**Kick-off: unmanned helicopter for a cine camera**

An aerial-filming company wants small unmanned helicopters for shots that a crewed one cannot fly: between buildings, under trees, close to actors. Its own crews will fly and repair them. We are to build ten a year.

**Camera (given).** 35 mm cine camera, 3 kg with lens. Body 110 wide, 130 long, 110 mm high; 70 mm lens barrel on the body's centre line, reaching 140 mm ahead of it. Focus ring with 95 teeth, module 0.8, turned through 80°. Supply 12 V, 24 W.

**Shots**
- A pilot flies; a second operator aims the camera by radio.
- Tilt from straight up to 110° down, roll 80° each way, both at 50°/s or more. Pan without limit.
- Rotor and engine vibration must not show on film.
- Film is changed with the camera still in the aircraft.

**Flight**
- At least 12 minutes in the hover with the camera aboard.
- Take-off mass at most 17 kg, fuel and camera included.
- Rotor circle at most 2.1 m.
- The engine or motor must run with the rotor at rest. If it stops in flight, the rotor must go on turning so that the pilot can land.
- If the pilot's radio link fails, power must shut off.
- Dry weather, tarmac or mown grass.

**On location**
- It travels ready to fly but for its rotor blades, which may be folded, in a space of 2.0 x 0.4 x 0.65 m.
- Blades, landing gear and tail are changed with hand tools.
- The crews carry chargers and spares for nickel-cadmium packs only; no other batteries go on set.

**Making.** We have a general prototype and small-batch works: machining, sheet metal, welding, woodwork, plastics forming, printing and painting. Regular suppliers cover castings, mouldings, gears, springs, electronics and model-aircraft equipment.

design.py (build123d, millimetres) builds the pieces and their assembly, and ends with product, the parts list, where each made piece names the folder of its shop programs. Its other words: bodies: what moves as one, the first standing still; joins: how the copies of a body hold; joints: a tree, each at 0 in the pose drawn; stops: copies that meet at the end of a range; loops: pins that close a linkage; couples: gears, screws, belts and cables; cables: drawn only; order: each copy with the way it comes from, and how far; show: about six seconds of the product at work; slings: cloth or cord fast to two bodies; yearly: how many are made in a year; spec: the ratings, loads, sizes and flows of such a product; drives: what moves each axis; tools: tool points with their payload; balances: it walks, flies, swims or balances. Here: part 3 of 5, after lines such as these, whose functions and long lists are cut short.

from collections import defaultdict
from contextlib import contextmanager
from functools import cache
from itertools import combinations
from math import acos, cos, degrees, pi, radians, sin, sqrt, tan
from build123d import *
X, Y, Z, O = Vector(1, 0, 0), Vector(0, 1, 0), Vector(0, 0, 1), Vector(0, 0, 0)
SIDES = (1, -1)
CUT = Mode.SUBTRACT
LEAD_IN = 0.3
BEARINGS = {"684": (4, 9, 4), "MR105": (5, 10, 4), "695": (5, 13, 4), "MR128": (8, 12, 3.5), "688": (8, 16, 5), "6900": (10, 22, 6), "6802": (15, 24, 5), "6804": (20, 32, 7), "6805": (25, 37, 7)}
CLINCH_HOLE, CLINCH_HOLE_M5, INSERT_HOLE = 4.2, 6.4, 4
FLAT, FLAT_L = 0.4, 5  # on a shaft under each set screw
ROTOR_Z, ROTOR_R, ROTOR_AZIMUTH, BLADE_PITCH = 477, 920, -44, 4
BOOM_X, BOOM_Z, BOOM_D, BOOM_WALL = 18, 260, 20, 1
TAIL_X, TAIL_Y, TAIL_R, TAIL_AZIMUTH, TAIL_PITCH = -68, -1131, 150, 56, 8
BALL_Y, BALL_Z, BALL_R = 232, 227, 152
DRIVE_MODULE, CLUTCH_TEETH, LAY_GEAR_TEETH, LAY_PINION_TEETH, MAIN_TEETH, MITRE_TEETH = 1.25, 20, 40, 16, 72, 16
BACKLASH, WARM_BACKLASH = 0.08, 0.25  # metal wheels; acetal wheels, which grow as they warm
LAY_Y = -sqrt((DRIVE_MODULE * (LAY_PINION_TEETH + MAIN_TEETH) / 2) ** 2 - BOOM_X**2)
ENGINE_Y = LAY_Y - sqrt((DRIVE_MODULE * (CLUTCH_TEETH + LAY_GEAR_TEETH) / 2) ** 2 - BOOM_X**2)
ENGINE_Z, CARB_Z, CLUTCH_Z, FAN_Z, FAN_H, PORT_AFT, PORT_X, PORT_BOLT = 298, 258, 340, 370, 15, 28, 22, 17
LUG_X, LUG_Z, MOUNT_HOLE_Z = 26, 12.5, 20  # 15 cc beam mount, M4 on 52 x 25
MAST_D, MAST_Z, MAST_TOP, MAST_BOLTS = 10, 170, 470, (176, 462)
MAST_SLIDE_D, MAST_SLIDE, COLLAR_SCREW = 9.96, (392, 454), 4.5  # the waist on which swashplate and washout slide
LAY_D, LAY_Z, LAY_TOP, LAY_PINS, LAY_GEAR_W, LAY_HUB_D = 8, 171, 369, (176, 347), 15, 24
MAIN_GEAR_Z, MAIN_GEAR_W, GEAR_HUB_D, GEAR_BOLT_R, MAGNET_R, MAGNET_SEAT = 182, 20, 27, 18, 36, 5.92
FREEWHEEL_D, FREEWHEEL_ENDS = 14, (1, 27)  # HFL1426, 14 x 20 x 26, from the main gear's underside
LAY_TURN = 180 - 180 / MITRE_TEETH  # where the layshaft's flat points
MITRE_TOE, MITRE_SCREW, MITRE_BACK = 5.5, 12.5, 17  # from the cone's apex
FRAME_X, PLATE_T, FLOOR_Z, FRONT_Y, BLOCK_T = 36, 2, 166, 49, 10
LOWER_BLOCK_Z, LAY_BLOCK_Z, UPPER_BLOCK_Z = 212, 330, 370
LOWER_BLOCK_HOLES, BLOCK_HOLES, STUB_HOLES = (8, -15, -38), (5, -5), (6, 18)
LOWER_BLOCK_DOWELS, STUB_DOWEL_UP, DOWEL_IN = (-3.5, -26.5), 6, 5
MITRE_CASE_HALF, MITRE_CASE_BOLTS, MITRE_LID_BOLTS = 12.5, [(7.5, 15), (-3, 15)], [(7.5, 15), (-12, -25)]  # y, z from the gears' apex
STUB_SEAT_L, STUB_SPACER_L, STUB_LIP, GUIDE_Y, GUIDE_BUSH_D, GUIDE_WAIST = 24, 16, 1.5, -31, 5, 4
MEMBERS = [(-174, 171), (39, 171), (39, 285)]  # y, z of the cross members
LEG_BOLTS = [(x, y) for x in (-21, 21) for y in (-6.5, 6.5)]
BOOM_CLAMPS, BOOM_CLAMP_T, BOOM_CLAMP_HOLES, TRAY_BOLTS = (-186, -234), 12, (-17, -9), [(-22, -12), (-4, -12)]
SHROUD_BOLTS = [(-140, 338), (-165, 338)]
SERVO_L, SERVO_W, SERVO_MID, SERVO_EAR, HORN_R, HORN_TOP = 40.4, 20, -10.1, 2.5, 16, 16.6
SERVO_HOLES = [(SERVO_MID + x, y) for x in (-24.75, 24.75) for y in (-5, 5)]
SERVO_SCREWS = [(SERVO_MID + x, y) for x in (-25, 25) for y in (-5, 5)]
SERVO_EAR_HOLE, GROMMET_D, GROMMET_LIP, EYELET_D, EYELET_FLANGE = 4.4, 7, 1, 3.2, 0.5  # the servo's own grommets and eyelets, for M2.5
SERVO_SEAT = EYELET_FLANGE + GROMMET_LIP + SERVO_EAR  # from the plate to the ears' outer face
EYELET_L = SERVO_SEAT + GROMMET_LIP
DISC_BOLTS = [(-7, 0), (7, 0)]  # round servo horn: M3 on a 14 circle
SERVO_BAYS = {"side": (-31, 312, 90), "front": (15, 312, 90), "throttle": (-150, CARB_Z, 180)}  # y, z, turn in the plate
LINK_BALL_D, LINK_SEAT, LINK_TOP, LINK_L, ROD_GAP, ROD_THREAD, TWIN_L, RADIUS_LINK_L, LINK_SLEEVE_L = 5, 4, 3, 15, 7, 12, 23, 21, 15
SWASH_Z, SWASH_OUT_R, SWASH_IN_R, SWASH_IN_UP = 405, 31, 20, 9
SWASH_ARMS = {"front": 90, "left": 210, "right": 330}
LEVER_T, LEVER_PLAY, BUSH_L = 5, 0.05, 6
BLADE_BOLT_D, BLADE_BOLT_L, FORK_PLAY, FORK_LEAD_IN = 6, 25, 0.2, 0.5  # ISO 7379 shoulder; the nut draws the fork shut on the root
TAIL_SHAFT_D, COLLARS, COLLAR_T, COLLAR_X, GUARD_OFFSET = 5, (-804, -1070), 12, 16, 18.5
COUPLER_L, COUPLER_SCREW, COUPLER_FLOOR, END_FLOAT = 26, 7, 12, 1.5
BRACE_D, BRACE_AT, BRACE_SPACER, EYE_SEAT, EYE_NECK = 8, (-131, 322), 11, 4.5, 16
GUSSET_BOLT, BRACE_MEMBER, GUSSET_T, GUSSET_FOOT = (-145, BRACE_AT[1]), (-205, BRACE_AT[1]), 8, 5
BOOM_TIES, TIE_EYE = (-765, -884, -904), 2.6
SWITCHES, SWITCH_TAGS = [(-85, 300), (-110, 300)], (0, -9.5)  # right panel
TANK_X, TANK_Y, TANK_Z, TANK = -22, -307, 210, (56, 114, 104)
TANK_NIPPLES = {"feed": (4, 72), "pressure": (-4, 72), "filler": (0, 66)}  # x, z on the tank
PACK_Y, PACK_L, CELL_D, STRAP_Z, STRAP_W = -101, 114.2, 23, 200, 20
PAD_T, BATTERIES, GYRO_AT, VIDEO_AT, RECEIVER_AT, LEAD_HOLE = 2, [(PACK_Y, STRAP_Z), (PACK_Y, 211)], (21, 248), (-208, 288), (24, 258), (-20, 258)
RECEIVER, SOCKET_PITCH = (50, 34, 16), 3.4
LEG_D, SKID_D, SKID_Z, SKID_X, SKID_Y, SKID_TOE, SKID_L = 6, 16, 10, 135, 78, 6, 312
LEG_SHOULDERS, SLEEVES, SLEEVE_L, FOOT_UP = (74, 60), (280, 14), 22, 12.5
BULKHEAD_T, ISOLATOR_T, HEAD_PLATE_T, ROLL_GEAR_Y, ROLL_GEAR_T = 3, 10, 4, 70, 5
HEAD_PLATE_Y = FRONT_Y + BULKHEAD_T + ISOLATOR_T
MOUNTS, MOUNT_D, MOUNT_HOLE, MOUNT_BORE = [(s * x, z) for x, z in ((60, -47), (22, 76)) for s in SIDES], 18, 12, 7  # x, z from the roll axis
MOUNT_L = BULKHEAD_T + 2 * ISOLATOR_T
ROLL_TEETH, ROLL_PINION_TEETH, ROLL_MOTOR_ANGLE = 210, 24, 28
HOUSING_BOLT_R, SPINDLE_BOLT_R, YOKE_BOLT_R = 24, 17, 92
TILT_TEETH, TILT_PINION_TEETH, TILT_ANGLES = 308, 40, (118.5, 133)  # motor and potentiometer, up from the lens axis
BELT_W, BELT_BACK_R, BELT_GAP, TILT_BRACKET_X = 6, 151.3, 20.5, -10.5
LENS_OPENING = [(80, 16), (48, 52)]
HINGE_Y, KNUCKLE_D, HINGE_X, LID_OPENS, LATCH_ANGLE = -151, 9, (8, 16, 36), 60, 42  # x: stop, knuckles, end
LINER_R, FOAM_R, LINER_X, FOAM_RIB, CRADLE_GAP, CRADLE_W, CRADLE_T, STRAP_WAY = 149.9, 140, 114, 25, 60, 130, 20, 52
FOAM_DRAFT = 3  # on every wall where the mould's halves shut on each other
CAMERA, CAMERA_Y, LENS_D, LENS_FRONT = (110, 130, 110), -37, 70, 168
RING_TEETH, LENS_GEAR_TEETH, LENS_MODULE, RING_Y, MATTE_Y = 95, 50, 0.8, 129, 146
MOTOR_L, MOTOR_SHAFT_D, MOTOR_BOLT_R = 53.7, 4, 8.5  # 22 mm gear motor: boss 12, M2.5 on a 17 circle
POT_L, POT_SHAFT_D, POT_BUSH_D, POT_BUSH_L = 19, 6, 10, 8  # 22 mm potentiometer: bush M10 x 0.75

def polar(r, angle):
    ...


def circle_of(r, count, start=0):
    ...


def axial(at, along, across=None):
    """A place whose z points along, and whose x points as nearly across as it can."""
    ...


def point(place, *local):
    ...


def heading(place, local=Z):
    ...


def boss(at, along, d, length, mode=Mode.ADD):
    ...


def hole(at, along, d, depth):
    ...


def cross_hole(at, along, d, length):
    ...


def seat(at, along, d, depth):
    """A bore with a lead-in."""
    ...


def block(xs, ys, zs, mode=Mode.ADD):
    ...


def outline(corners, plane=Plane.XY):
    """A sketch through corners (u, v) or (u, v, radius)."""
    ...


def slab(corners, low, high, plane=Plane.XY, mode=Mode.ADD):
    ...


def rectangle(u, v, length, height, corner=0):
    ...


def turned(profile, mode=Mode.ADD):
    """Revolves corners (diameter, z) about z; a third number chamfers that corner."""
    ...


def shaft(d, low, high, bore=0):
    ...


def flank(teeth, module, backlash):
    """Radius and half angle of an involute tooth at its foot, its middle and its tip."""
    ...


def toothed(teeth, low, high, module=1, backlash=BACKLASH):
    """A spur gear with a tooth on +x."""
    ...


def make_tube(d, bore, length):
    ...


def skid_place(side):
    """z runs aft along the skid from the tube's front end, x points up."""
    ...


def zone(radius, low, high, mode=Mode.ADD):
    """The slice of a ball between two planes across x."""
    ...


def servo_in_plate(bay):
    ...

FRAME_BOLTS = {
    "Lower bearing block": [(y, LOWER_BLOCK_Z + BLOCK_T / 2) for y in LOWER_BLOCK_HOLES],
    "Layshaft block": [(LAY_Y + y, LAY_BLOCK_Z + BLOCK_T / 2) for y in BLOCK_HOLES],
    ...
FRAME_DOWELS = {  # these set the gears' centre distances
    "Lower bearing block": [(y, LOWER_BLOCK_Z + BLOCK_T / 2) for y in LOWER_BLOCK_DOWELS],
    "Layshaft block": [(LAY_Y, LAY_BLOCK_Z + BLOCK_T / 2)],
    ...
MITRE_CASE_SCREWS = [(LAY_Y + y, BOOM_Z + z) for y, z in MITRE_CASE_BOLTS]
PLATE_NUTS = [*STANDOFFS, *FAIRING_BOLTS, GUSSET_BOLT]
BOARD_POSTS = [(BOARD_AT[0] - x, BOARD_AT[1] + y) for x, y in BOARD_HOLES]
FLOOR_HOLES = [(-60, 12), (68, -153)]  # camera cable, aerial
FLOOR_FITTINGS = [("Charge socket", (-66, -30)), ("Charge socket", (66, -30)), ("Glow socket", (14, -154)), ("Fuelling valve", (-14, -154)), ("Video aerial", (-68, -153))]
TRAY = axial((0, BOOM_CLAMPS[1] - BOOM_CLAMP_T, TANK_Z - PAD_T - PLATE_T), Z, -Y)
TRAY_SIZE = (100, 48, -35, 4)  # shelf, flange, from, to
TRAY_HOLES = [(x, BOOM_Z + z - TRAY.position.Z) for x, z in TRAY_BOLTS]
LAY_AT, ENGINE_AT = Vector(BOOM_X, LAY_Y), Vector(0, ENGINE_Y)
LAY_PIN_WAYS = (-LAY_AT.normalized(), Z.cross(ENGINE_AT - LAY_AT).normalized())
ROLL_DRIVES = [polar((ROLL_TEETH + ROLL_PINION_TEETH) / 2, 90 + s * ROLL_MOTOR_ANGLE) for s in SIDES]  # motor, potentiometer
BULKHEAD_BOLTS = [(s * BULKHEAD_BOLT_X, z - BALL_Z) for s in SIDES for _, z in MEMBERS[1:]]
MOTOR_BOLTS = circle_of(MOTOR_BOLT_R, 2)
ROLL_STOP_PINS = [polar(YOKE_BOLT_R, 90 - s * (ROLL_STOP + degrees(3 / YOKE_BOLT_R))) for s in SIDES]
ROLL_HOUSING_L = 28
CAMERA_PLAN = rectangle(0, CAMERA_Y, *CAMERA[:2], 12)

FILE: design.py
def foam_wall(sides, level, plane, span=(-LINER_R - 1, LINER_R + 1), top=LINER_R + 1, mode=Mode.ADD):
    """Stands on z = 0 and narrows upward by the draft; its sides are given at the height level."""
    lean = lambda z: (z - level) * tan(radians(FOAM_DRAFT))
    low, high = sorted(sides)
    slab([(low + lean(0), 0), (high - lean(0), 0), (high - lean(top), top), (low + lean(top), top)], *span, plane, mode)


def liner_dome():
    """Half a ball whose foot and ends lean in by the draft."""
    with BuildPart() as dome:
        with BuildSketch(Plane.XZ):
            with BuildLine():
                crown = CenterArc((0, 0), LINER_R, 2 * FOAM_DRAFT, 90 - 2 * FOAM_DRAFT)
                Polyline(crown @ 1, (0, 0), (LINER_R, 0), crown @ 0)
            make_face()
        revolve(axis=Axis.Z)
        foam_wall((-LINER_X, LINER_X), 0, Plane.XZ, mode=Mode.INTERSECT)
    return dome.part


def make_outer_liner():
    with BuildPart() as liner:
        add(liner_dome())
        zone(FOAM_R, -LINER_X, LINER_X, CUT)
        block((-LENS_OPENING[0][0], LENS_OPENING[0][0]), (RING_Y - 6, LINER_R), (0, LENS_OPENING[1][1]), CUT)
        slab(rectangle(0, HINGE_Y, 2 * HINGE_X[2] + 8, 40, 3), 0, 14, mode=CUT)
        block((-LINER_X, LINER_X), (LINER_R / 2, LINER_R), (0, 17), CUT)  # latch tabs
    return liner.part


def liner_cradle():
    """Two ribs along the lens, two across it, and between these a floor for the strap to pass round."""
    bed, edge = CAMERA[2] / 2, CRADLE_GAP / 2
    with BuildPart() as ends:  # ahead of the strap and behind it
        foam_wall((CAMERA_Y + edge, RING_Y - 17), bed, Plane.YZ)
        foam_wall((CAMERA_Y - edge, -LINER_R), bed, Plane.YZ)
    with BuildPart() as cradle:
        for s in SIDES:
            foam_wall((s * FOAM_RIB, s * 2 * FOAM_RIB), bed, Plane.XZ)
        add(ends.part, mode=Mode.INTERSECT)
        for s in SIDES:
            foam_wall((CAMERA_Y + s * edge, CAMERA_Y + s * (edge + FOAM_RIB)), bed, Plane.YZ)
        foam_wall((-CRADLE_W / 2, CRADLE_W / 2), bed, Plane.XZ.offset(-CAMERA_Y), (-edge - FOAM_RIB / 2, edge + FOAM_RIB / 2), bed + CRADLE_T)
        foam_wall((-LINER_X, LINER_X), 0, Plane.XZ, mode=Mode.INTERSECT)
        zone(FOAM_R - 0.1, -LINER_X - 1, LINER_X + 1, Mode.INTERSECT)
    return cradle.part


def make_inner_liner():
    """Half of the camera's bed; its front slopes so that the lid swings clear."""
    width, length, height = CAMERA
    rear, front = CAMERA_Y - length / 2, CAMERA_Y + length / 2
    with BuildPart() as liner:
        add(liner_cradle())
        slab([(rear, 0), (front + 9, 0), (front + 9, height / 4), (front, height / 2), (rear, height / 2)], -width / 2, width / 2, Plane.YZ, CUT)
        for s in SIDES:
            block((s * width / 2, s * LINER_X), (CAMERA_Y - STRAP_WAY / 2, CAMERA_Y + STRAP_WAY / 2), (0, FOAM_R), CUT)
        hole(O, Y, LENS_D + 2, LINER_R)
        block((-LINER_X, LINER_X), (-5, 5), (0, 4), CUT)  # way for the camera's cable
    return liner.part


# ---------------------------------------------------------------- bought parts


def key_socket(top, across_flats, depth):
    extrude(Pos(0, 0, top) * outline(circle_of(across_flats / sqrt(3), 6)), depth, dir=-Z, mode=CUT)


def make_screw(standard, d, length):
    key = {2: 1.5, 2.5: 2, 3: 2.5, 4: 3, 5: 4, 6: 5}.get(d)
    shank = [(0, -length), (d, -length, 0.12 * d)]
    with BuildPart() as screw:
        if standard == "ISO4762":
            head = {2: 3.8, 2.5: 4.5, 3: 5.5, 4: 7, 5: 8.5, 6: 10}[d]
            turned([*shank, (d, 0), (head, 0), (head, d, 0.1 * d), (0, d)])
            key_socket(d, key, 0.55 * d)
        elif standard == "ISO7380":
            turned([*shank, (d, 0), (1.9 * d, 0), (1.9 * d, 0.1 * d), (1.5 * d, 0.38 * d), (0.9 * d, 0.55 * d), (0, 0.55 * d)])
            key_socket(0.55 * d, key - 0.5, 0.35 * d)
        elif standard == "ISO10642":
            head = 2.24 * d
            turned([*shank, (d, (d - head) / 2), (head, 0), (0, 0)])
            key_socket(0, key - 0.5, 0.4 * d)
        elif standard == "ISO4026":
            turned([*shank, (d, 0), (0, 0)])
            key_socket(0, d / 2, 0.4 * d)
        else:
            turned([(0, -length), (0.2 * d, -length), (d, 0.8 * d - length), (d, 0), (1.9 * d, 0), (1.9 * d, 0.8 * d, 0.3 * d), (0, 0.8 * d)])
            for size in ((d, 0.2 * d), (0.2 * d, d)):
                slab(rectangle(0, 0, *size), 0.4 * d, d, mode=CUT)
    return screw.part


def make_hollow_screw():
    with BuildPart() as screw:
        add(make_screw("ISO4762", 6, 12))
        cross_hole(O, Z, 3, 24)
    return screw.part


def make_shoulder_screw():
    with BuildPart() as screw:
        turned([(0, -BLADE_BOLT_L - 9.5), (5, -BLADE_BOLT_L - 9.5, 0.6), (5, -BLADE_BOLT_L), (BLADE_BOLT_D - 0.02, -BLADE_BOLT_L), (BLADE_BOLT_D - 0.02, 0), (10, 0), (10, 4.5, 0.5), (0, 4.5)])
        key_socket(4.5, 3, 2.4)
    return screw.part


def make_circlip():
    """DIN 471, 15 x 1."""
    with BuildPart() as clip:
        boss((0, 0.4), Z, 17.8, 1)
        slab(rectangle(0, -7.5, 10, 5, 1.5), 0, 1)
        hole(O, Z, 14.3, 1)
        block((-1.6, 1.6), (-11, 0), (0, 1), CUT)
        for s in SIDES:
            hole((s * 3.3, -8.3), Z, 1.7, 1)
    return clip.part


def make_mount_bush():
    """One half of a rubber mount, squeezed 1.5 by its bolt. On four mounts the head nods at 10 Hz and yaws at 7; the rotor shakes at 24 and 48."""
    with BuildPart() as bush:
        turned([(MOUNT_BORE, -BULKHEAD_T / 2), (MOUNT_HOLE, -BULKHEAD_T / 2), (MOUNT_HOLE, 0), (MOUNT_D, 0), (MOUNT_D, ISOLATOR_T, 1.5), (MOUNT_BORE, ISOLATOR_T)])
    return bush.part


def make_lock_nut(d):
    across_flats, hexagon, height = {3: (5.5, 2.4, 4), 4: (7, 3.2, 5), 5: (8, 4.7, 6.2)}[d]
    with BuildPart() as nut:
        slab(circle_of(across_flats / sqrt(3), 6), 0, hexagon)
        turned([(0, 0), (0.94 * across_flats, 0), (0.94 * across_flats, height, 0.4), (0, height)])
        hole(O, Z, d, height)
    return nut.part


def make_nut(d, across_flats, height):
    with BuildPart() as nut:
        slab(circle_of(across_flats / sqrt(3), 6), 0, height)
        hole(O, Z, d, height)
    return nut.part


def make_clinch_nut(d=3, shank=CLINCH_HOLE, body=6.3, height=1.5):
    with BuildPart() as nut:
        turned([(d, -0.9), (shank, -0.9), (shank, 0), (body, 0), (body, height), (d, height)])
    return nut.part


def make_insert():
    with BuildPart() as insert:
        shaft(INSERT_HOLE, -4, 0, 3)
    return insert.part


def make_bearing_ring(size, outer):
    """The outer ring is drawn with its shields and with the row of balls, which runs in the inner ring's groove."""
    bore, outside, width = BEARINGS[size]
    at = lambda share: bore + share * (outside - bore)
    track = lambda share: [(at(share), 0.3 * width), (at(share - 0.14), 0.5 * width), (at(share), 0.7 * width)]
    with BuildPart() as ring:
        if outer:
            turned([(at(0.34), 0.3), (at(0.7), 0.3), (at(0.7), 0), (outside, 0, 0.15), (outside, width, 0.15), (at(0.7), width), (at(0.7), width - 0.3), (at(0.34), width - 0.3), *track(0.34)[::-1]])
        else:
            turned([(bore, 0, 0.15), (at(0.32), 0), *track(0.32), (at(0.32), width), (bore, width, 0.15)])
    return ring.part


def make_swash_bearing(outer):
    with BuildPart() as ring:
        if outer:
            boss((-3, 0, 0), X, 19, 6)
            zone(8.05, -3, 3, CUT)
        else:
            zone(8, -4.5, 4.5)
            cross_hole(O, X, MAST_D, 9)
    return ring.part


def make_freewheel():
    """The roller clutch's cup; z from the main gear's underside."""
    with BuildPart() as cup:
        shaft(20, *FREEWHEEL_ENDS, FREEWHEEL_D)
    return cup.part


def make_freewheel_sleeve():
    """Hardened; the cup runs between its flange and its circlip."""
    low, high, end = FREEWHEEL_ENDS[0] - 0.1, FREEWHEEL_ENDS[1] + 0.1, LOWER_BLOCK_Z - MAIN_GEAR_Z
    foot = MAST_Z + 1 - MAIN_GEAR_Z
    with BuildPart() as sleeve:
        turned([(0, foot), (FREEWHEEL_D, foot, LEAD_IN), (FREEWHEEL_D, end, LEAD_IN), (0, end)])
        boss(Z * low, -Z, 18, 1.4)
        boss(Z * high, Z, 16.5, 1)
        seat(Z * end, -Z, MAST_D, end - foot)
        cross_hole((0, 0, MAST_BOLTS[0] - MAIN_GEAR_Z), Y, 3.1, 2 * FREEWHEEL_D)
    return sleeve.part


def make_mitre_gear(bore):
    """The cone's apex is the origin and the hub lies along +z; a tooth stands on +x."""
    cone, virtual = MITRE_TEETH / sqrt(2), MITRE_TEETH * sqrt(2)
    side = flank(virtual, 1, 2 * BACKLASH)
    side = [(cone - 1.4, side[0][1]), *side]
    heel = lambda r, angle: Vector(1, 0, 1) * (MITRE_TEETH / 2) + Vector(1, 0, -1) * ((polar(r, angle)[0] - cone) / sqrt(2)) + Y * polar(r, angle)[1]
    section = [heel(r, a) for r, a in side] + [heel(r, -a) for r, a in reversed(side)]
    root, toe = heel(cone - 1.25, 0), 0.7
    hub = bore + 7
    with BuildPart() as gear:
        turned([(bore, MITRE_TOE), (bore + 2, MITRE_TOE), (2 * root.X * toe, root.Z * toe), (2 * root.X, root.Z), (hub - 1, root.Z + 1), (hub, root.Z + 2), (hub, MITRE_BACK - 1.5), (bore + 2, MITRE_BACK - 1.5), (bore + 2, MITRE_BACK), (bore, MITRE_BACK)])
        with PolarLocations(0, MITRE_TEETH):
            add(Solid.make_loft([Wire.make_polygon([p * share for p in section]) for share in (toe, 1)], ruled=True))
        hole((0, 0, MITRE_SCREW), X, 3, hub)
    return gear.part


def link_eye(at, along, d=LINK_BALL_D):
    boss(Vector(at) - Vector(along) * 0.22 * d, along, 1.6 * d, 0.44 * d)
    with Locations(axial(at, along)):
        Sphere(d / 2 + 0.05, mode=CUT)


def make_link_ball(d=LINK_BALL_D, screw=2, below=LINK_SEAT, above=LINK_TOP):
    neck = screw / 2 + 0.45 * screw / 2
    waist = sqrt(d**2 / 4 - neck**2)
    with BuildPart() as ball:
        with BuildSketch(Plane.XZ):
            with BuildLine():
                ThreePointArc((neck, -waist), (d / 2, 0), (neck, waist))
                Polyline((neck, waist), (neck, above), (screw / 2 + 0.05, above), (screw / 2 + 0.05, -below), (neck + 0.3, -below), (neck, -waist))
            make_face()
        revolve(axis=Axis.Z)
    return ball.part


def make_ball_link():
    with BuildPart() as link:
        block((3, 7), (-1.7, 1.7), (-1.1, 1.1))
        boss((6, 0, 0), X, 4, LINK_L - 6)
        link_eye(O, Z)
        hole((LINK_L, 0, 0), -X, 2, LINK_L - 6.2)
    return link.part


def make_twin_link():
    """Two eyes, square to each other."""
    with BuildPart() as link:
        block((3, TWIN_L - 3), (-1.1, 1.1), (-1.1, 1.1))
        link_eye(O, Z)
        link_eye((TWIN_L, 0, 0), Y)
    return link.part


def make_radius_link(length, barrel_start, sleeve):
    """A ball eye and, square to it, a hinge barrel."""
    with BuildPart() as link:
        block((3, length), (-2, 2), (-1.1, 1.1))
        boss((length, barrel_start, 0), Y, 6, sleeve - 2 * LEVER_PLAY)
        link_eye(O, Z)
        cross_hole((length, 0, 0), Y, 3.05, 30)
    return link.part


def make_brace_end():
    with BuildPart() as end:
        block((4, 10), (-3, 3), (-1.5, 1.5))
        boss((9, 0, 0), X, BRACE_D, EYE_NECK - 9)
        boss((EYE_NECK, 0, 0), X, BRACE_D - 2.1, 16)
        link_eye(O, Z, 7)
    return end.part


def make_servo_case():
    with BuildPart() as case:
        slab(rectangle(SERVO_MID, 0, SERVO_L, SERVO_W, 1), -26.7, 10)
        slab(rectangle(SERVO_MID, 0, 54.5, SERVO_W, 1.6), 0, SERVO_EAR)
        with Locations(*SERVO_HOLES):
            Hole(SERVO_EAR_HOLE / 2)
        boss((0, 0, 10), Z, 13, 1.6)
        boss((-8, 0, 10), Z, 10, 1.6)
        hole((0, 0, 9.6), Z, 6, 2)
    return case.part


def make_servo_grommet():
    """As squeezed to the eyelet's length; z = 0 is the ear's outer face."""
    top = SERVO_EAR + GROMMET_LIP
    with BuildPart() as grommet:
        turned([(EYELET_D, -GROMMET_LIP), (GROMMET_D, -GROMMET_LIP), (GROMMET_D, 0), (SERVO_EAR_HOLE, 0), (SERVO_EAR_HOLE, SERVO_EAR), (GROMMET_D, SERVO_EAR), (GROMMET_D, top), (EYELET_D, top)])
    return grommet.part

def make_servo_eyelet():
    """It stands on the plate and takes the screw's pull off the servo's ear."""
    with BuildPart() as eyelet:
        turned([(2.6, 0), (GROMMET_D, 0), (GROMMET_D, EYELET_FLANGE), (EYELET_D, EYELET_FLANGE), (EYELET_D, EYELET_L), (2.6, EYELET_L)])
    return eyelet.part


def make_servo_output(horn):
    with BuildPart() as output:
        boss((0, 0, 9.6), Z, 5.9, 5.8)
        boss((0, 0, 12.1), Z, 8.3, 3)
        if horn:
            slab([(-4.5, -4.8, 4), (HORN_R + 3, -2.8, 2.5), (HORN_R + 3, 2.8, 2.5), (-4.5, 4.8, 4)], HORN_TOP - 3, HORN_TOP)
            hole((HORN_R, 0, HORN_TOP), -Z, 2, 3)
        else:
            boss((0, 0, HORN_TOP), -Z, 20, 3)
            for at in DISC_BOLTS:
                hole((*at, HORN_TOP), -Z, 3, 3)
        boss((0, 0, HORN_TOP), Z, 5.4, 1.2)
    return output.part


def make_engine():
    """About the crossing of crankshaft (z) and cylinder (-y); exhaust on -x, carburettor on the backplate."""
    carb = CARB_Z - ENGINE_Z
    with BuildPart() as engine:
        turned([(0, carb - 11), (16, carb - 11, 1), (16, -23), (42, -23, 2), (42, 18, 4), (28, 18), (24, 36), (0, 36)])
        block((-31, 31), (-6, 0), (-18, 18))
        boss(O, -Y, 34, 86)
        for y in range(46, 86, 4):
            boss((0, -y, 0), -Y, 44, 2)
        hole((0, -86, 0), Y, 14, 8)
        for d, length in ((8, 3), (2.5, 8)):  # glow plug
            boss((0, -78, 0), -Y, d, length)
        slab(rectangle(-PORT_AFT, 0, 24, 42, 6), -PORT_X, 0, Plane.YZ)
        hole((-PORT_X, -PORT_AFT, 0), X, 18, 8)
        boss((0, 0, carb), -X, 12, 11)
        boss((0, 0, carb - 4), -Y, 4, 15)  # fuel nipple
        hole((0, 0, carb - 11), Z, 10, 5)
        hole((-11, 0, carb), X, 6.05, 8)
        hole((0, 0, 36), -Z, 12.05, 30)
        for s in SIDES:
            hole((-PORT_X, -PORT_AFT, s * PORT_BOLT), X, 3, 9)
            for t in SIDES:
                hole((s * LUG_X, 0, t * LUG_Z), -Y, 4.2, 6)
    return engine.part


def make_crankshaft():
    washer, nose = CLUTCH_Z - ENGINE_Z, FAN_Z + FAN_H + 11 - ENGINE_Z
    with BuildPart() as crank:
        turned([(0, 6), (12, 6), (12, 36.2), (24, 36.2), (24, washer), (8, washer), (8, nose, 0.5), (0, nose)])
    return crank.part


THROTTLE_FACE = FRAME_X + PLATE_T + SERVO_EAR - HORN_TOP


def make_throttle_lever():
    with BuildPart() as lever:
        boss((0, 0, 3), Z, 6, THROTTLE_FACE)
        slab([(-4, -4.2, 3.5), (HORN_R + 3, -2.8, 2.5), (HORN_R + 3, 2.8, 2.5), (-4, 4.2, 3.5)], THROTTLE_FACE, THROTTLE_FACE + 3)
        hole((HORN_R, 0, THROTTLE_FACE), Z, 2, 3)
    return lever.part


def make_drive_can(length):
    """The body of a 22 mm gear motor; its face is z = 0."""
    with BuildPart() as can:
        turned([(0, -length - 2), (7, -length - 2), (7, -length), (22, -length, 0.8), (22, -0.4 * length - 0.5), (21, -0.4 * length), (22, -0.4 * length + 0.5), (22, 0, 0.4), (12, 0), (12, 2), (4.1, 2), (4.1, -4), (0, -4)])
        for at in MOTOR_BOLTS:
            hole(at, -Z, 2.5, 4.6)
        for s in SIDES:
            block((s * 7, s * 7.5), (-1, 1), (-length - 4, -length))
    return can.part


def make_potentiometer():
    """Its bush is screwed flush into a plate that starts at z = 0."""
    face = HEAD_PLATE_T - POT_BUSH_L
    with BuildPart() as can:
        turned([(0, face - POT_L), (22, face - POT_L, 0.8), (22, face, 0.4), (POT_BUSH_D, face), (POT_BUSH_D, HEAD_PLATE_T, 0.4), (0, HEAD_PLATE_T)])
        hole(Z * face, Z, POT_SHAFT_D + 0.1, POT_BUSH_L)
        for y in (-3, 0, 3):
            block((-7.5, -7), (y - 1, y + 1), (face - POT_L - 4, face - POT_L))
    return can.part


def make_drive_spindle(d):
    with BuildPart() as spindle:
        shaft(d, -4, 12)
        block((d / 2 - 0.5, d), (-d, d), (4, 12), CUT)
    return spindle.part


def make_tilt_belt():
    """An open toothed belt, laid teeth outward round the ball; x points at the lens."""
    pitch_r, step = TILT_TEETH / 2, 360 / TILT_TEETH
    half = lambda rise: (pi / 4 - BACKLASH - rise * tan(radians(20))) / pitch_r * 180 / pi
    first = int(BELT_GAP / step) + 1
    teeth = [polar(pitch_r + rise, k * step + s * half(rise)) for k in range(first, TILT_TEETH - first + 1) for s, rise in ((-1, -1.25), (-1, 1), (1, 1), (1, -1.25))]
    with BuildPart() as belt:
        with BuildSketch():
            with BuildLine():
                back = CenterArc((0, 0), BELT_BACK_R, BELT_GAP, 360 - 2 * BELT_GAP)
                Polyline(back @ 0, *teeth, back @ 1)
            make_face()
        extrude(amount=BELT_W / 2, both=True)
    return belt.part


def make_camera():
    """Body and lens barrel, about the ball's centre."""
    with BuildPart() as camera:
        slab(CAMERA_PLAN, -CAMERA[2] / 2, CAMERA[2] / 2)
        boss(O, Y, LENS_D, LENS_FRONT)
        with Locations(axial((0, RING_Y - 2.05, 0), Y)):
            add(make_tube(LENS_D + 1, LENS_D - 4, 8.1), mode=CUT)
        hole((0, LENS_FRONT, 0), -Y, LENS_D - 10, 8)
        with Locations(axial((0, LENS_FRONT - 7.4, 0), Y)):
            add(make_tube(LENS_D - 10, LENS_D - 14, 2))  # retains the front glass
    return camera.part


GLASS_R = 80
GLASS_BACK = sqrt(GLASS_R**2 - (LENS_D / 2 - 5.5) ** 2)


def make_front_glass():
    with BuildPart() as glass:
        zone(GLASS_R, GLASS_BACK, GLASS_R)
    return glass.part


def make_lens_ring():
    with BuildPart() as ring:
        toothed(RING_TEETH, -2, 6, LENS_MODULE)
        cross_hole(O, Z, LENS_D - 3.9, 20)
    return ring.part


def make_case(length, width, height, corner=3, sockets=0):
    """A closed unit, with a row of keyed servo sockets if it has any."""
    with BuildPart() as case:
        slab(rectangle(0, 0, length, width, corner), 0, height)
        for k in range(sockets):
            y = (k - (sockets - 1) / 2) * SOCKET_PITCH
            block((length / 2 - 6, length / 2), (y - 1.3, y + 1.3), (height / 2 - 4, height / 2 + 4), CUT)
    return case.part


def make_flight_receiver():
    """An XT30 battery inlet takes the place of two servo sockets."""
    with BuildPart() as receiver:
        add(make_case(*RECEIVER, sockets=8))
        block((RECEIVER[0] / 2 - 6, RECEIVER[0] / 2), (SOCKET_PITCH - 3, SOCKET_PITCH + 3), (RECEIVER[2] / 2 - 5.2, RECEIVER[2] / 2 + 5.2), CUT)
    return receiver.part


def make_battery(rows):
    """Rows of five sub-C cells in shrink sleeve."""
    with BuildPart() as pack:
        half = (PACK_L - CELL_D) / 2
        with Locations(Pos(0, 0, CELL_D / 2) * Rot(90, 0, 0)), GridLocations(half / 2, 0, 5, 1):
            Cylinder(CELL_D / 2, 43 * rows)
        block((-half, half), (-21.5 * rows, 21.5 * rows), (0, 20))
    return pack.part


def make_tank():
    with BuildPart() as tank:
        Box(*TANK, align=(Align.CENTER, Align.CENTER, Align.MIN))
        fillet(tank.edges(), 8)
        boss((0, TANK[1] / 2, 72), Y, 20, 6)
        for x, z in TANK_NIPPLES.values():
            boss((x, TANK[1] / 2, z), Y, 3, 14)
    return tank.part


def make_strap(width, height, corner, length):
    with BuildPart() as strap:
        slab([(u + (1 if u > 0 else -1), v + (1 if v > 0 else -1), r + 1) for u, v, r in rectangle(0, 0, width, height, corner)], -length / 2, length / 2)
        slab(rectangle(0, 0, width, height, corner), -length / 2, length / 2, mode=CUT)
    return strap.part


def make_cable_tie(d, width):
    with BuildPart() as tie:
        add(make_tube(d + 2.4, d, width))
        block((d / 2 + 0.5, d / 2 + 5), (-2.5, 2.5), (0, width))
        hole((d / 2 + TIE_EYE, 0), Z, 2.6, width)
    return tie.part


def make_grommet():
    with BuildPart() as grommet:
        turned([(7, -1.5), (15, -1.5, 0.5), (15, 0), (11, 0), (11, PLATE_T), (15, PLATE_T), (15, PLATE_T + 1.5, 0.5), (7, PLATE_T + 1.5)])
    return grommet.part


def make_standoff(length):
    with BuildPart() as standoff:
        slab(circle_of(5.5 / sqrt(3), 6), 0, length)
        boss(O, -Z, 3, 6)
        hole((0, 0, length), -Z, 3, min(10, length - 1))
    return standoff.part


def make_switch():
    """The lever swings along y."""
    with BuildPart() as switch:
        block((-9.5, 9.5), (-14.5, 14.5), (-20, 0))
        turned([(0, 0), (12, 0), (12, 12, 0.8), (4, 12), (6, 29.5, 1.5), (0, 29.5)])
        with Locations(*((s * 5.25, y, -24) for s in SIDES for y in SWITCH_TAGS)):
            Box(6.3, 0.8, 8)
    return switch.part


def make_panel_fitting():
    """A socket or valve on an M8 x 1 bush; z = 0 is the panel's outer face."""
    with BuildPart() as fitting:
        turned([(0, -13), (6.5, -13), (6.5, -8), (8, -8), (8, 0), (10, 0), (10, 2), (5.8, 2), (5.8, -9), (2, -9), (2, 1), (0, 1)])
    return fitting.part


def make_video_aerial():
    with BuildPart() as aerial:
        turned([(0, -13), (6.5, -13), (6.5, -8), (8, -8), (8, 0), (10, 0), (10, 5, 1), (5, 5), (3, 80, 1), (0, 80)])
    return aerial.part


# ---------------------------------------------------------------- assembly, step by step

# Socket screws are class 10.9 or 12.9. Every thread in metal without a lock nut takes medium threadlocker,
# and every pressed ring and hub retaining compound. Both mitre pairs are packed with grease; slides and links are oiled.
PLACES, BODIES, JOINS, JOINTS, LOOPS, STEPS = defaultdict(list), {"frame": []}, [], [], [], [[]]
SCREWS, ROD_LENGTHS = {}, {}
SCREW_NAMES = {"ISO4762": "Cap screw", "ISO7380": "Button screw", "ISO10642": "Countersunk screw", "ISO4026": "Set screw", "TAPPING": "Tapping screw"}


def copy_of(piece, place, body):
    PLACES[piece].append(place)
    name = f"{piece}-{len(PLACES[piece])}"
    BODIES.setdefault(body, []).append(name)
    return name


def step(names, way=None, travel=60):
    """way: the direction that it comes from, a list of moves, or how it is fitted in place."""
    how = {} if way is None else {"in_place": way} if isinstance(way, str) else {"path": way} if isinstance(way, list) else {"from": way, "travel": travel}
    STEPS[-1].append({"put": names, **how})


def put(piece, place, way=None, travel=60, body="frame", **joined):
    name = copy_of(piece, place, body)
    step([name], way, travel)
    JOINS.extend([name, other, kind] for kind, other in joined.items())
    return name


@contextmanager
def aside(name, way, travel=60):
    """What is put within is built on the bench first, and goes in as one."""
    STEPS.append([])
    yield
    steps = STEPS.pop()
    STEPS[-1].append({"group": name, "steps": steps})
    step([f"@{name}"], way, travel)


def screws(standard, d, length, spots, way, body="frame"):
    size = f"{'M' * (standard != 'TAPPING')}{d}x{length}"
    piece = f"{SCREW_NAMES[standard]} {size}"
    SCREWS[piece] = f"{standard} {size}"
    step([copy_of(piece, axial(at, way), body) for at in spots], way, length + 2)


def set_screw(place, tip, body, d=3):
    """Along the place's x, its tip on the shaft or its flat."""
    screws("ISO4026", d, 4, [point(place, tip + 4, 0, 0)], heading(place, X), body)


def washers(d, spots, way, body):
    step([copy_of(f"Washer M{d}", axial(at, way), body) for at in spots], way, 30)


def clinch_nuts(sheet, spots, way, piece="Clinch nut"):
    nuts = [copy_of(piece, axial(at, way), "frame") for at in spots]
    step(nuts, way, 10)
    pressed(sheet, nuts)


def through_bolt(d, length, middle, way, grip, body="frame"):
    screws("ISO4762", d, length, [middle + way * grip / 2], way, body)
    put(f"Lock nut M{d}", axial(middle - way * grip / 2, -way), -way, 10, body)


def bearing(size, at, way, housing, housing_body, shaft_body, travel=30, fit="press"):
    """Into its housing from the side way; at is the middle of the face on that side. Gives the inner ring."""
    outer, inner = (copy_of(f"Bearing {size} {ring}", axial(at, -way), body) for ring, body in (("outer", housing_body), ("inner", shaft_body)))
    step([outer, inner], way, travel)
    JOINS.extend([[outer, housing, fit]] if fit else [])
    return inner


def pressed(shaft_copy, rings):
    JOINS.extend([ring, shaft_copy, "press"] for ring in rings)


def joint(name, kind, on, at, axis, span=None, **more):
    JOINTS.append({"name": name, "type": kind, "on": on, "moves": name, "at": Vector(at), "axis": Vector(axis), **({"range": span} if span else {}), **more})


def stud(body, place, local, way):
    """A link ball on the face at local: its body, centre and screw axis."""
    return body, point(place, *local) + heading(place, way) * LINK_SEAT, heading(place, way)


def ball_screws(ends):
    for body, centre, way in ends:
        screws("ISO4762", 2, 10, [centre + way * LINK_TOP], way, body)


def ball_jointed(name, ends):
    (first, a, _), (second, b, _) = ends
    joint(name, "ball", first, a, (b - a).normalized())
    LOOPS.append({"between": [name, second], "at": b, "axis": (b - a).normalized(), "type": "ball"})


def rod_with_links(name, piece, ends):
    (_, a, _), (_, b, _) = ends
    along = (b - a).normalized()
    length = ROD_LENGTHS.setdefault(piece, round((b - a).length - 2 * ROD_GAP - 1))
    put(piece, axial((a + b) / 2 - along * length / 2, along), body=name)
    for (body, centre, axis), inward in zip(ends, (along, -along)):
        put("Jam nut M2", axial(centre + inward * LINK_L, inward, inward.cross(axis)), -inward, 20, name)
        step([copy_of("Ball link", axial(centre, axis - inward * axis.dot(inward), inward), name), copy_of("Link ball", axial(centre, axis), body)], -inward, 20)
    ball_jointed(name, ends)


def pushrod(name, piece, ends, way):
    with aside(name, way, 12):
        rod_with_links(name, piece, ends)
    ball_screws(ends)


def twin_link(name, ends, way):
    (_, a, axis), (_, b, _) = ends
    along = (b - a).normalized()
    link = copy_of("Twin link", axial((a + b) / 2 - along * TWIN_L / 2, axis - along * axis.dot(along), along), name)
    step([link, *(copy_of("Twin link ball", axial(centre, screw), body) for body, centre, screw in ends)], way, 10)
    ball_screws(ends)
    ball_jointed(name, ends)


def servo(control, place, horn, rod, far_end, way_out, span=40):
    """The case goes through its window, grommets and eyelets in its ears; the horn follows with its rod on."""
    name, output, back = f"{control} servo", axial(place.position, heading(place), horn), -heading(place)
    near_end = stud(name, output, (HORN_R, 0, HORN_TOP), Z)
    with aside(name, back, 50):
        case = put("Servo case", place)
        step([copy_of("Servo grommet", place * Pos(*at), "frame") for at in SERVO_SCREWS], back, 10)
        step([copy_of("Servo eyelet", axial(point(place, *at, SERVO_SEAT), back), "frame") for at in SERVO_SCREWS], -back, 10)
    seats = [point(place, *at, -GROMMET_LIP) for at in SERVO_SCREWS]
    washers(2.5, seats, back, "frame")
    screws("ISO4762", 2.5, 10, [at + back * 0.5 for at in seats], back)
    joint(name, "hinge", "frame", point(place, 0, 0, 10.6), heading(place), [-span, span])
    with aside(f"{control} rod", [-back * 6.5, *way_out]):
        rod_with_links(f"{control} rod", rod, [near_end, far_end])
        DRIVES.append({"joint": name, "by": [case, put("Servo horn", output, back, 20, name)], "rated": 0.35, "peak": 1, "speed": 350})
        ball_screws([near_end])


def frame_servo(bay, side):
    y, z, turn = SERVO_BAYS[bay]
    return axial((side * (FRAME_X + PLATE_T + SERVO_SEAT), y, z), -X * side, (0, *polar(1, turn)))


def side_plate(side, bays, posts):
    plate = put("Side plate", axial(X * (FRAME_X if side > 0 else -PLATE_X), X))
    spots = [tuple(point(servo_in_plate(bay), *at))[:2] for bay in bays for at in SERVO_SCREWS]
    clinch_nuts(plate, [(side * FRAME_X, *at) for at in spots], -X * side, "Clinch nut M2.5")
    clinch_nuts(plate, [(side * FRAME_X, *at) for at in posts], -X * side)


def frame_screws(side, *parts):
    screws("ISO4762", 3, 8, [(side * PLATE_X, y, z) for part in parts for y, z in FRAME_BOLTS[part]], X * side)


def frame_dowels(part, housing, sides=SIDES):
    for s in sides:
        pins = [copy_of("Frame dowel", axial((s * (FRAME_X - DOWEL_IN), *at), X * s), "frame") for at in FRAME_DOWELS[part]]
        step(pins, X * s, 15)
        pressed(housing, pins)


def brace_gusset(side):
    put("Brace gusset", Pos(side * PLATE_X, 0, BRACE_AT[1]) * Rot(0, 90 - 90 * side, 0), X * side)
    screws("ISO4762", 3, 12, [(side * (PLATE_X + GUSSET_FOOT), *at) for at in FRAME_BOLTS["Brace member"]], X * side)


def meshing(at, along, toward, teeth):
    """A gear's place with a gap, not a tooth, toward its mate."""
    return axial(at, along, toward) * Rot(0, 0, 180 / teeth)


def padded(piece, pad, place, host, body="frame"):
    """Stuck on a self-adhesive foam pad."""
    foam = put(pad, place, heading(place), 40, body, glue=host)
    return put(piece, place * Pos(0, 0, PAD_T), heading(place), 40, body, glue=foam)


def head_drive(axis, motor, potentiometer, carrier, teeth, wheel_teeth, wheel_zero):
    """A gear motor and a potentiometer behind a 4 mm plate, their pinions in step with the wheel."""
    along = heading(motor)
    for name, place, pinion, d in ((f"{axis} motor", motor, "pinion", MOTOR_SHAFT_D), (f"{axis} sensor", potentiometer, "sensor pinion", POT_SHAFT_D)):
        out = place.position - BALL
        out -= along * out.dot(along)
        turned_to = meshing(place.position, along, -out, teeth) * Rot(0, 0, wheel_zero.get_signed_angle(out, along) * wheel_teeth / teeth)
        if place is motor:
            step([copy_of("Gear motor", place, carrier), copy_of("Gear motor shaft", turned_to, name)], -along, 70)
            screws("ISO10642", 2.5, 8, [point(place, *at, HEAD_PLATE_T) for at in MOTOR_BOLTS], along, carrier)
        else:
            with aside(name, -along):
                step([copy_of("Potentiometer", place, carrier), copy_of("Potentiometer shaft", turned_to, name)])
                put("Potentiometer nut", axial(place.position, -along), along, 20, carrier)
        put(f"{axis.title()} {pinion}", turned_to * Pos(0, 0, HEAD_PLATE_T + 0.3), along, 30, name)
        set_screw(turned_to * Pos(0, 0, HEAD_PLATE_T + 2.3), d / 2 - 0.5, name, 2.5)
        joint(name, "hinge", carrier, place.position, along)


DRIVES = []
PLATE_X = FRAME_X + PLATE_T
TAKE_OFF, TAIL_APEX, BALL = LAY_AT + Z * BOOM_Z, Vector(BOOM_X, TAIL_Y, BOOM_Z), Vector(0, BALL_Y, BALL_Z)
joint("rotor", "hinge", "frame", Z * UPPER_BLOCK_Z, Z)
joint("main gear", "hinge", "frame", Z * (MAIN_GEAR_Z + MAIN_GEAR_W / 2), Z)
joint("layshaft", "hinge", "frame", LAY_AT + Z * LAY_BLOCK_Z, Z)
joint("clutch drum", "hinge", "frame", ENGINE_AT + Z * FAN_Z, Z)
joint("engine", "hinge", "frame", ENGINE_AT + Z * (ENGINE_Z + 20), Z)
joint("tail drive", "hinge", "frame", TAKE_OFF - Y * MITRE_BACK, Y)
joint("tail rotor", "hinge", "frame", TAIL_APEX, X)
joint("roll", "hinge", "frame", (0, HEAD_PLATE_Y, BALL_Z), Y, [-90, 90])
joint("tilt", "hinge", "roll", BALL, X, [-125, 95])

# The blocks go onto the right side plate, and the left one closes the frame
side_plate(1, ("side", "front"), PLATE_NUTS)
with aside("lower block", -X):
    housing = put("Lower bearing block", Pos(Z * LOWER_BLOCK_Z))
    bearing("6900", Z * LOWER_BLOCK_Z, -Z, housing, "frame", "rotor")
    bearing("688", LAY_AT + Z * LOWER_BLOCK_Z, -Z, housing, "frame", "layshaft")
    frame_dowels("Lower bearing block", housing)
with aside("layshaft block", -X):
    housing = put("Layshaft block", Pos(0, LAY_Y, LAY_BLOCK_Z))
    bearing("688", LAY_AT + Z * (LAY_BLOCK_Z + BLOCK_T), Z, housing, "frame", "layshaft")
    frame_dowels("Layshaft block", housing)
for y in BOOM_CLAMPS:
    put("Boom clamp", axial((0, y, BOOM_Z), -Y), -X)
for at in (MEMBERS[0], BRACE_MEMBER):
    put("Cross member", Pos(0, *at), -X)
brace_gusset(1)
mitre_case = axial(TAKE_OFF, X)
put("Mitre case", mitre_case, -X)
screws("TAPPING", 2.9, 9.5, [(PLATE_X, *at) for at in MITRE_CASE_SCREWS], X)
with aside("take-off", -X):
    housing = put("Stub block", axial(TAKE_OFF - Y * MITRE_BACK, -Y))
    frame_dowels("Stub block", housing, [1])
    coupler = axial(TAKE_OFF - Y * (MITRE_BACK + STUB_SEAT_L), -Y, -Z)
    between = coupler.position + Y * BEARINGS["695"][2]
    bearing("695", between, Y, housing, "frame", "tail drive", 50)
    put("Stub spacer", axial(between, Y), Y)
    bearing("695", TAKE_OFF - Y * MITRE_BACK, Y, housing, "frame", "tail drive")
    put("Stub shaft", axial(TAKE_OFF - Y * MITRE_TOE, -Y, -Z), Y, body="tail drive")
    put("Mitre gear", axial(TAKE_OFF, -Y, -Z), Y, body="tail drive")
    set_screw(axial(TAKE_OFF - Y * MITRE_SCREW, -Y, -Z), TAIL_SHAFT_D / 2 - FLAT, "tail drive")
    put("Coupler", coupler, -Y, body="tail drive")
    set_screw(coupler * Pos(0, 0, COUPLER_SCREW), TAIL_SHAFT_D / 2 - FLAT, "tail drive")
BLOCKS = ("Lower bearing block", "Layshaft block", "Boom clamp", "Rear member")
frame_screws(1, *BLOCKS, "Stub block")
put("Speed sensor", axial((0, -MAGNET_R, LOWER_BLOCK_Z), -Z), -Z, glue="Lower bearing block-1")

# Layshaft, main gear and mast. Both shafts go in by hand, and are held endwise by the hubs outside their bearings
lay_mitre = meshing(TAKE_OFF, -Z, -X, MITRE_TEETH)
put("Layshaft mitre gear", lay_mitre, [-Z * 3.5, -X * 120], body="layshaft")
with aside("layshaft", Z, 220):
    layshaft = put("Layshaft", Pos(LAY_AT + Z * LAY_Z) * Rot(0, 0, LAY_TURN), body="layshaft")
    put("Lay gear", axial(LAY_AT + Z * (LAY_BLOCK_Z + BLOCK_T), Z, ENGINE_AT - LAY_AT), Z, body="layshaft")
    put("Lay gear pin", axial(LAY_AT + Z * LAY_PINS[1], LAY_PIN_WAYS[1]) * Pos(-Z * LAY_HUB_D / 2), LAY_PIN_WAYS[1], 30, "layshaft", press=layshaft)
set_screw(lay_mitre * Pos(0, 0, MITRE_SCREW), LAY_D / 2 - FLAT, "layshaft")
put("Mitre case lid", mitre_case, -X)
screws("TAPPING", 2.9, 19, [point(mitre_case, *at, -MITRE_CASE_HALF) for at in MITRE_LID_BOLTS], -X)
put("Lay pinion", axial(LAY_AT + Z * LAY_Z, Z, -LAY_AT), -Z, body="layshaft")
put("Cross pin", axial(LAY_AT + Z * LAY_PINS[0], LAY_PIN_WAYS[0]) * Pos(-Z * 8), LAY_PIN_WAYS[0], 17, "layshaft", press=layshaft)
with aside("upper block", -X):
    housing = put("Upper bearing block", Pos(Z * UPPER_BLOCK_Z))
    bearing("6900", Z * (UPPER_BLOCK_Z + BLOCK_T), Z, housing, "frame", "rotor")
    frame_dowels("Upper bearing block", housing)
    guide = axial((0, GUIDE_Y, UPPER_BLOCK_Z + BLOCK_T / 2), -Y)
    put("Swash guide", guide, -Y)
    screws("ISO7380", 3, 8, [point(guide, x, 0, PLATE_T) for x in BLOCK_HOLES], -Y)
frame_screws(1, "Upper bearing block")
with aside("main gear", [LAY_PIN_WAYS[0] * 4, -X * 120]):
    gear = meshing(Z * MAIN_GEAR_Z, Z, LAY_AT, MAIN_TEETH)
    hub = put("Gear hub", gear, body="main gear")
    step([copy_of("Freewheel", Pos(Z * MAIN_GEAR_Z), "main gear"), copy_of("Freewheel sleeve", Pos(Z * MAIN_GEAR_Z), "rotor")], -Z)
    pressed(hub, ["Freewheel-1"])
    put("Main gear", gear, -Z, body="main gear")
    bolts = [point(gear, *at) for at in circle_of(GEAR_BOLT_R, 4, 45)]
    washers(3, bolts, -Z, "main gear")
    screws("ISO4762", 3, 25, [at - Z * 0.5 for at in bolts], -Z, "main gear")
    for at in circle_of(MAGNET_R, 2):
        put("Magnet", gear * Pos(*at, MAIN_GEAR_W - 3), Z, 20, "main gear", press="Main gear-1")  # the rim is then staked with a hot iron
with aside("mast", Z, 240):
    put("Mast", Pos(Z * MAST_Z), body="rotor")
    collar = axial(Z * (UPPER_BLOCK_Z + BLOCK_T), Z, Y)
    put("Mast collar", collar, Z, 110, "rotor")
    set_screw(collar * Pos(0, 0, COLLAR_SCREW), MAST_D / 2 - FLAT, "rotor")
through_bolt(3, 20, Z * MAST_BOLTS[0], Y, FREEWHEEL_D, "rotor")
with aside("left plate", -X):
    side_plate(-1, ("side", "throttle"), PLATE_NUTS + BOARD_POSTS)
frame_screws(-1, *BLOCKS, "Upper bearing block")
brace_gusset(-1)

# Engine with its mounts and clutch. At rest and at idle the shoes clear the lining by 0.17
on_crank = lambda z: Pos(ENGINE_AT + Z * z)
throttle = axial((0, ENGINE_Y, CARB_Z), -X, -Z)
with aside("engine", [-Y * 14, Z * 160]):
    step([copy_of("Engine", on_crank(ENGINE_Z), "frame"), copy_of("Crankshaft", on_crank(ENGINE_Z), "engine"), copy_of("Throttle lever", throttle, "throttle")])
    engine_mounts = [put("Engine mount", axial((0, ENGINE_Y, ENGINE_Z), Y, X * s), Y) for s in SIDES]
    screws("ISO4762", 4, 16, [(s * LUG_X, ENGINE_Y - 6, ENGINE_Z + t * LUG_Z) for s in SIDES for t in SIDES], -Y)
    put("Clutch", on_crank(CLUTCH_Z), Z, body="engine")
    with aside("clutch drum", Z):
        pinion = put("Clutch pinion", meshing(ENGINE_AT + Z * CLUTCH_Z, Z, LAY_AT - ENGINE_AT, CLUTCH_TEETH), body="clutch drum")
        bearing("688", ENGINE_AT + Z * (CLUTCH_Z + 12), -Z, pinion, "clutch drum", "engine")
        put("Drum spacer", on_crank(CLUTCH_Z + 17), Z, body="engine")
        bearing("688", ENGINE_AT + Z * (FAN_Z - 0.5), Z, pinion, "clutch drum", "engine")
        put("Clutch drum", on_crank(CLUTCH_Z), -Z, body="clutch drum", press=pinion)
        put("Clutch lining", on_crank(CLUTCH_Z + 0.5), -Z, body="clutch drum", glue="Clutch drum-1")
for s, mount in zip(SIDES, engine_mounts):
    frame_dowels("Engine mount", mount, [s])  # they stand proud, and are drawn before the engine comes out
    frame_screws(s, "Engine mount")
put("Fan", on_crank(FAN_Z), Z, body="engine")
put("Starter cone", on_crank(FAN_Z + FAN_H), Z, body="engine")
put("Fan shroud", on_crank(FAN_Z), Z, 130)
for s in SIDES:
    screws("TAPPING", 2.9, 9.5, [(s * PLATE_X, *at) for at in SHROUD_BOLTS], X * s)
joint("throttle", "hinge", "frame", point(throttle, 0, 0, 7), X)
lever = stud("throttle", throttle, (HORN_R, 0, THROTTLE_FACE), -Z)
servo("throttle", frame_servo("throttle", -1), -Z, "Throttle rod", lever, [-Z * 130], 35)
ball_screws([lever])

# Swashplate: three servos lift and tilt it
HEAD = Rot(0, 0, ROTOR_AZIMUTH)
HALVES = {"a": HEAD, "b": HEAD * Rot(0, 0, 180)}
SWASH, SWASH_PIVOT, IN_FORK = Pos(Z * SWASH_Z), Z * (SWASH_Z + SWASH_IN_UP), Vector(0, GUIDE_Y - PLATE_T / 2, SWASH_Z)
swash_balls = {name: stud("cyclic", SWASH * Rot(0, 0, angle), (SWASH_OUT_R - LINK_SEAT, 0, 0), X) for name, angle in SWASH_ARMS.items()}
for name, s in zip(("right", "left"), SIDES):
    servo(name, frame_servo("side", s), Y, "Side servo rod", swash_balls[name], [-Z * 50, Y * 130])
servo("front", frame_servo("front", 1), Y, "Front servo rod", swash_balls["front"], [Y * 80])
with aside("swashplate", Z, 100):
    put("Swash outer ring", SWASH, body="cyclic")
    ring = bearing("6805", Z * (SWASH_Z + 3.5), Z, "Swash outer ring-1", "cyclic", "swash ring")
    put("Swash inner ring", SWASH * HEAD, Z, body="swash ring", press=ring)
    step([copy_of("Swash bearing race", axial(SWASH_PIVOT, X, Z), "swash ring"), copy_of("Swash bearing ball", axial(SWASH_PIVOT, X, Z), "collective")], -Z)
    JOINS.append(["Swash bearing race-1", "Swash inner ring-1", "press"])
    put("Swash pin", axial((0, LINK_SEAT + 5 - SWASH_OUT_R, SWASH_Z), -Y), -Y, body="cyclic", press="Swash outer ring-1")
    put("Guide bush", axial(IN_FORK + Y * GUIDE_WAIST / 2, -Y), -Y, 20, "guide bush")
joint("collective", "slide", "frame", SWASH_PIVOT, Z)
joint("cyclic", "ball", "collective", SWASH_PIVOT, Z)
joint("swash ring", "hinge", "cyclic", SWASH_PIVOT, Z)
joint("guide bush", "slide", "cyclic", IN_FORK, Y)
LOOPS.append({"between": ["frame", "guide bush"], "type": "slot", "at": IN_FORK, "axis": Y, "along": Z})
ball_screws(swash_balls.values())

# Bulkhead and roll drive. The head is bolted through four rubber mounts, whose washers cannot pass the bulkhead
on_roll_axis = lambda y: axial((0, y, BALL_Z), -Y)
PLATE_FACE = HEAD_PLATE_Y + HEAD_PLATE_T
with aside("head mount", Y, 90):
    put("Bulkhead", on_roll_axis(FRONT_Y + BULKHEAD_T))
    for at in MEMBERS[1:]:
        put("Cross member", Pos(0, *at), -Y)
    screws("ISO7380", 4, 12, [point(on_roll_axis(FRONT_Y + BULKHEAD_T), *at) for at in BULKHEAD_BOLTS], Y)
    mounts = [Vector(x, FRONT_Y + BULKHEAD_T / 2, BALL_Z + z) for x, z in MOUNTS]
    for way in (Y, -Y):
        step([copy_of("Mount bush", axial(at + way * BULKHEAD_T / 2, way), "frame") for at in mounts], way, 20)
    step([copy_of("Mount sleeve", axial(at - Y * MOUNT_L / 2, Y), "frame") for at in mounts], Y, 30)
    with aside("roll drive", Y, 80):
        plate = put("Head plate", on_roll_axis(PLATE_FACE))
        clinch_nuts(plate, [point(on_roll_axis(PLATE_FACE), *at) for at in MOUNTS], Y, "Clinch nut M5")
        roll_stops = [put("Stop pin", on_roll_axis(ROLL_GEAR_Y - 1) * Pos(*at), Y, 20, press=plate) for at in ROLL_STOP_PINS]
        housing = put("Roll housing", on_roll_axis(PLATE_FACE), -Y)
        screws("ISO4762", 3, 8, [point(on_roll_axis(PLATE_FACE), *at, 8) for at in circle_of(HOUSING_BOLT_R, 4, 45)], -Y)
        bearing("6804", Vector(0, PLATE_FACE, BALL_Z), Y, housing, "frame", "roll")
        put("Roll spindle", on_roll_axis(PLATE_FACE), Y, body="roll")
        put("Roll spacer", on_roll_axis(PLATE_FACE - BEARINGS["6804"][2]), -Y, body="roll")
        bearing("6804", Vector(0, PLATE_FACE - ROLL_HOUSING_L, BALL_Z), -Y, housing, "frame", "roll")
        put("Roll end washer", on_roll_axis(PLATE_FACE - ROLL_HOUSING_L), -Y, body="roll")
        put("Hollow screw", on_roll_axis(PLATE_FACE - ROLL_HOUSING_L - 3), -Y, 14, "roll")
        roll_gear = on_roll_axis(ROLL_GEAR_Y + ROLL_GEAR_T)
        put("Roll gear", roll_gear, Y, body="roll")
        screws("ISO10642", 3, 8, [point(roll_gear, *at) for at in circle_of(SPINDLE_BOLT_R, 6)], Y, "roll")
        roll_dog = put("Stop pin", roll_gear * Pos(0, YOKE_BOLT_R), Y, 20, "roll", press="Roll gear-1")
        head_drive("roll", *(axial((x, HEAD_PLATE_Y, BALL_Z + z), Y) for x, z in ROLL_DRIVES), "frame", ROLL_PINION_TEETH, ROLL_TEETH, X)
    step([copy_of("Mount washer", axial(at - Y * MOUNT_L / 2, -Y), "frame") for at in mounts], -Y, 20)
    screws("ISO7380", 5, 30, [at - Y * (MOUNT_L / 2 + 1) for at in mounts], -Y)
for s in SIDES:
    frame_screws(s, "Front members")

# Floor and landing gear
with aside("floor", -Z):
    put("Floor", Pos(Z * (FLOOR_Z - PLATE_T)))
    for fitting, at in FLOOR_FITTINGS:
        put(fitting, axial((*at, FLOOR_Z - PLATE_T), -Z), -Z, 20)
        put("Panel nut", Pos(*at, FLOOR_Z), Z, 20)
for at in FLOOR_HOLES:
    put("Grommet", Pos(*at, FLOOR_Z - PLATE_T), -Z, 20)
for leg, (y, _) in zip(("Rear leg", "Front leg"), MEMBERS):
    put(leg, Pos(), -Z)
    put("Leg clamp", Pos(0, y, FLOOR_Z - PLATE_T), -Z)
    screws("ISO4762", 3, 20, [(x, y + dy, FLOOR_Z - PLATE_T - 9) for x, dy in LEG_BOLTS], -Z)
for s in SIDES:
    aft = heading(skid_place(s))
    sleeves = [put("Skid sleeve", skid_place(s) * Pos(0, 0, z), way, 40, glue=leg) for z, way, leg in zip(SLEEVES, (aft, -aft), ("Rear leg-1", "Front leg-1"))]
    skid = put("Skid", skid_place(s), aft, 330, glue=sleeves[0])
    JOINS.append([skid, sleeves[1], "glue"])
    put("Skid tip", skid_place(s), -aft, 30, glue=skid)
    put("Skid plug", skid_place(s) * axial(Z * SKID_L, -Z), aft, 30, glue=skid)

# Tank, batteries and electronics
with aside("tank tray", -Y):
    put("Tank tray", TRAY)
    put("Long pad", TRAY * Pos(54, (TRAY_SIZE[2] + TRAY_SIZE[3]) / 2, PLATE_T), Z, glue="Tank tray-1")
screws("ISO7380", 3, 8, [point(TRAY, PLATE_T, *at) for at in TRAY_HOLES], -Y)
put("Tank", Pos(TANK_X, TANK_Y, TANK_Z), -Y, 130)
put("Tank strap", axial((TANK_X, TANK_Y + 25, TANK_Z + (TANK[2] - PAD_T - PLATE_T) / 2), Y), "tied", tie="Tank-1")
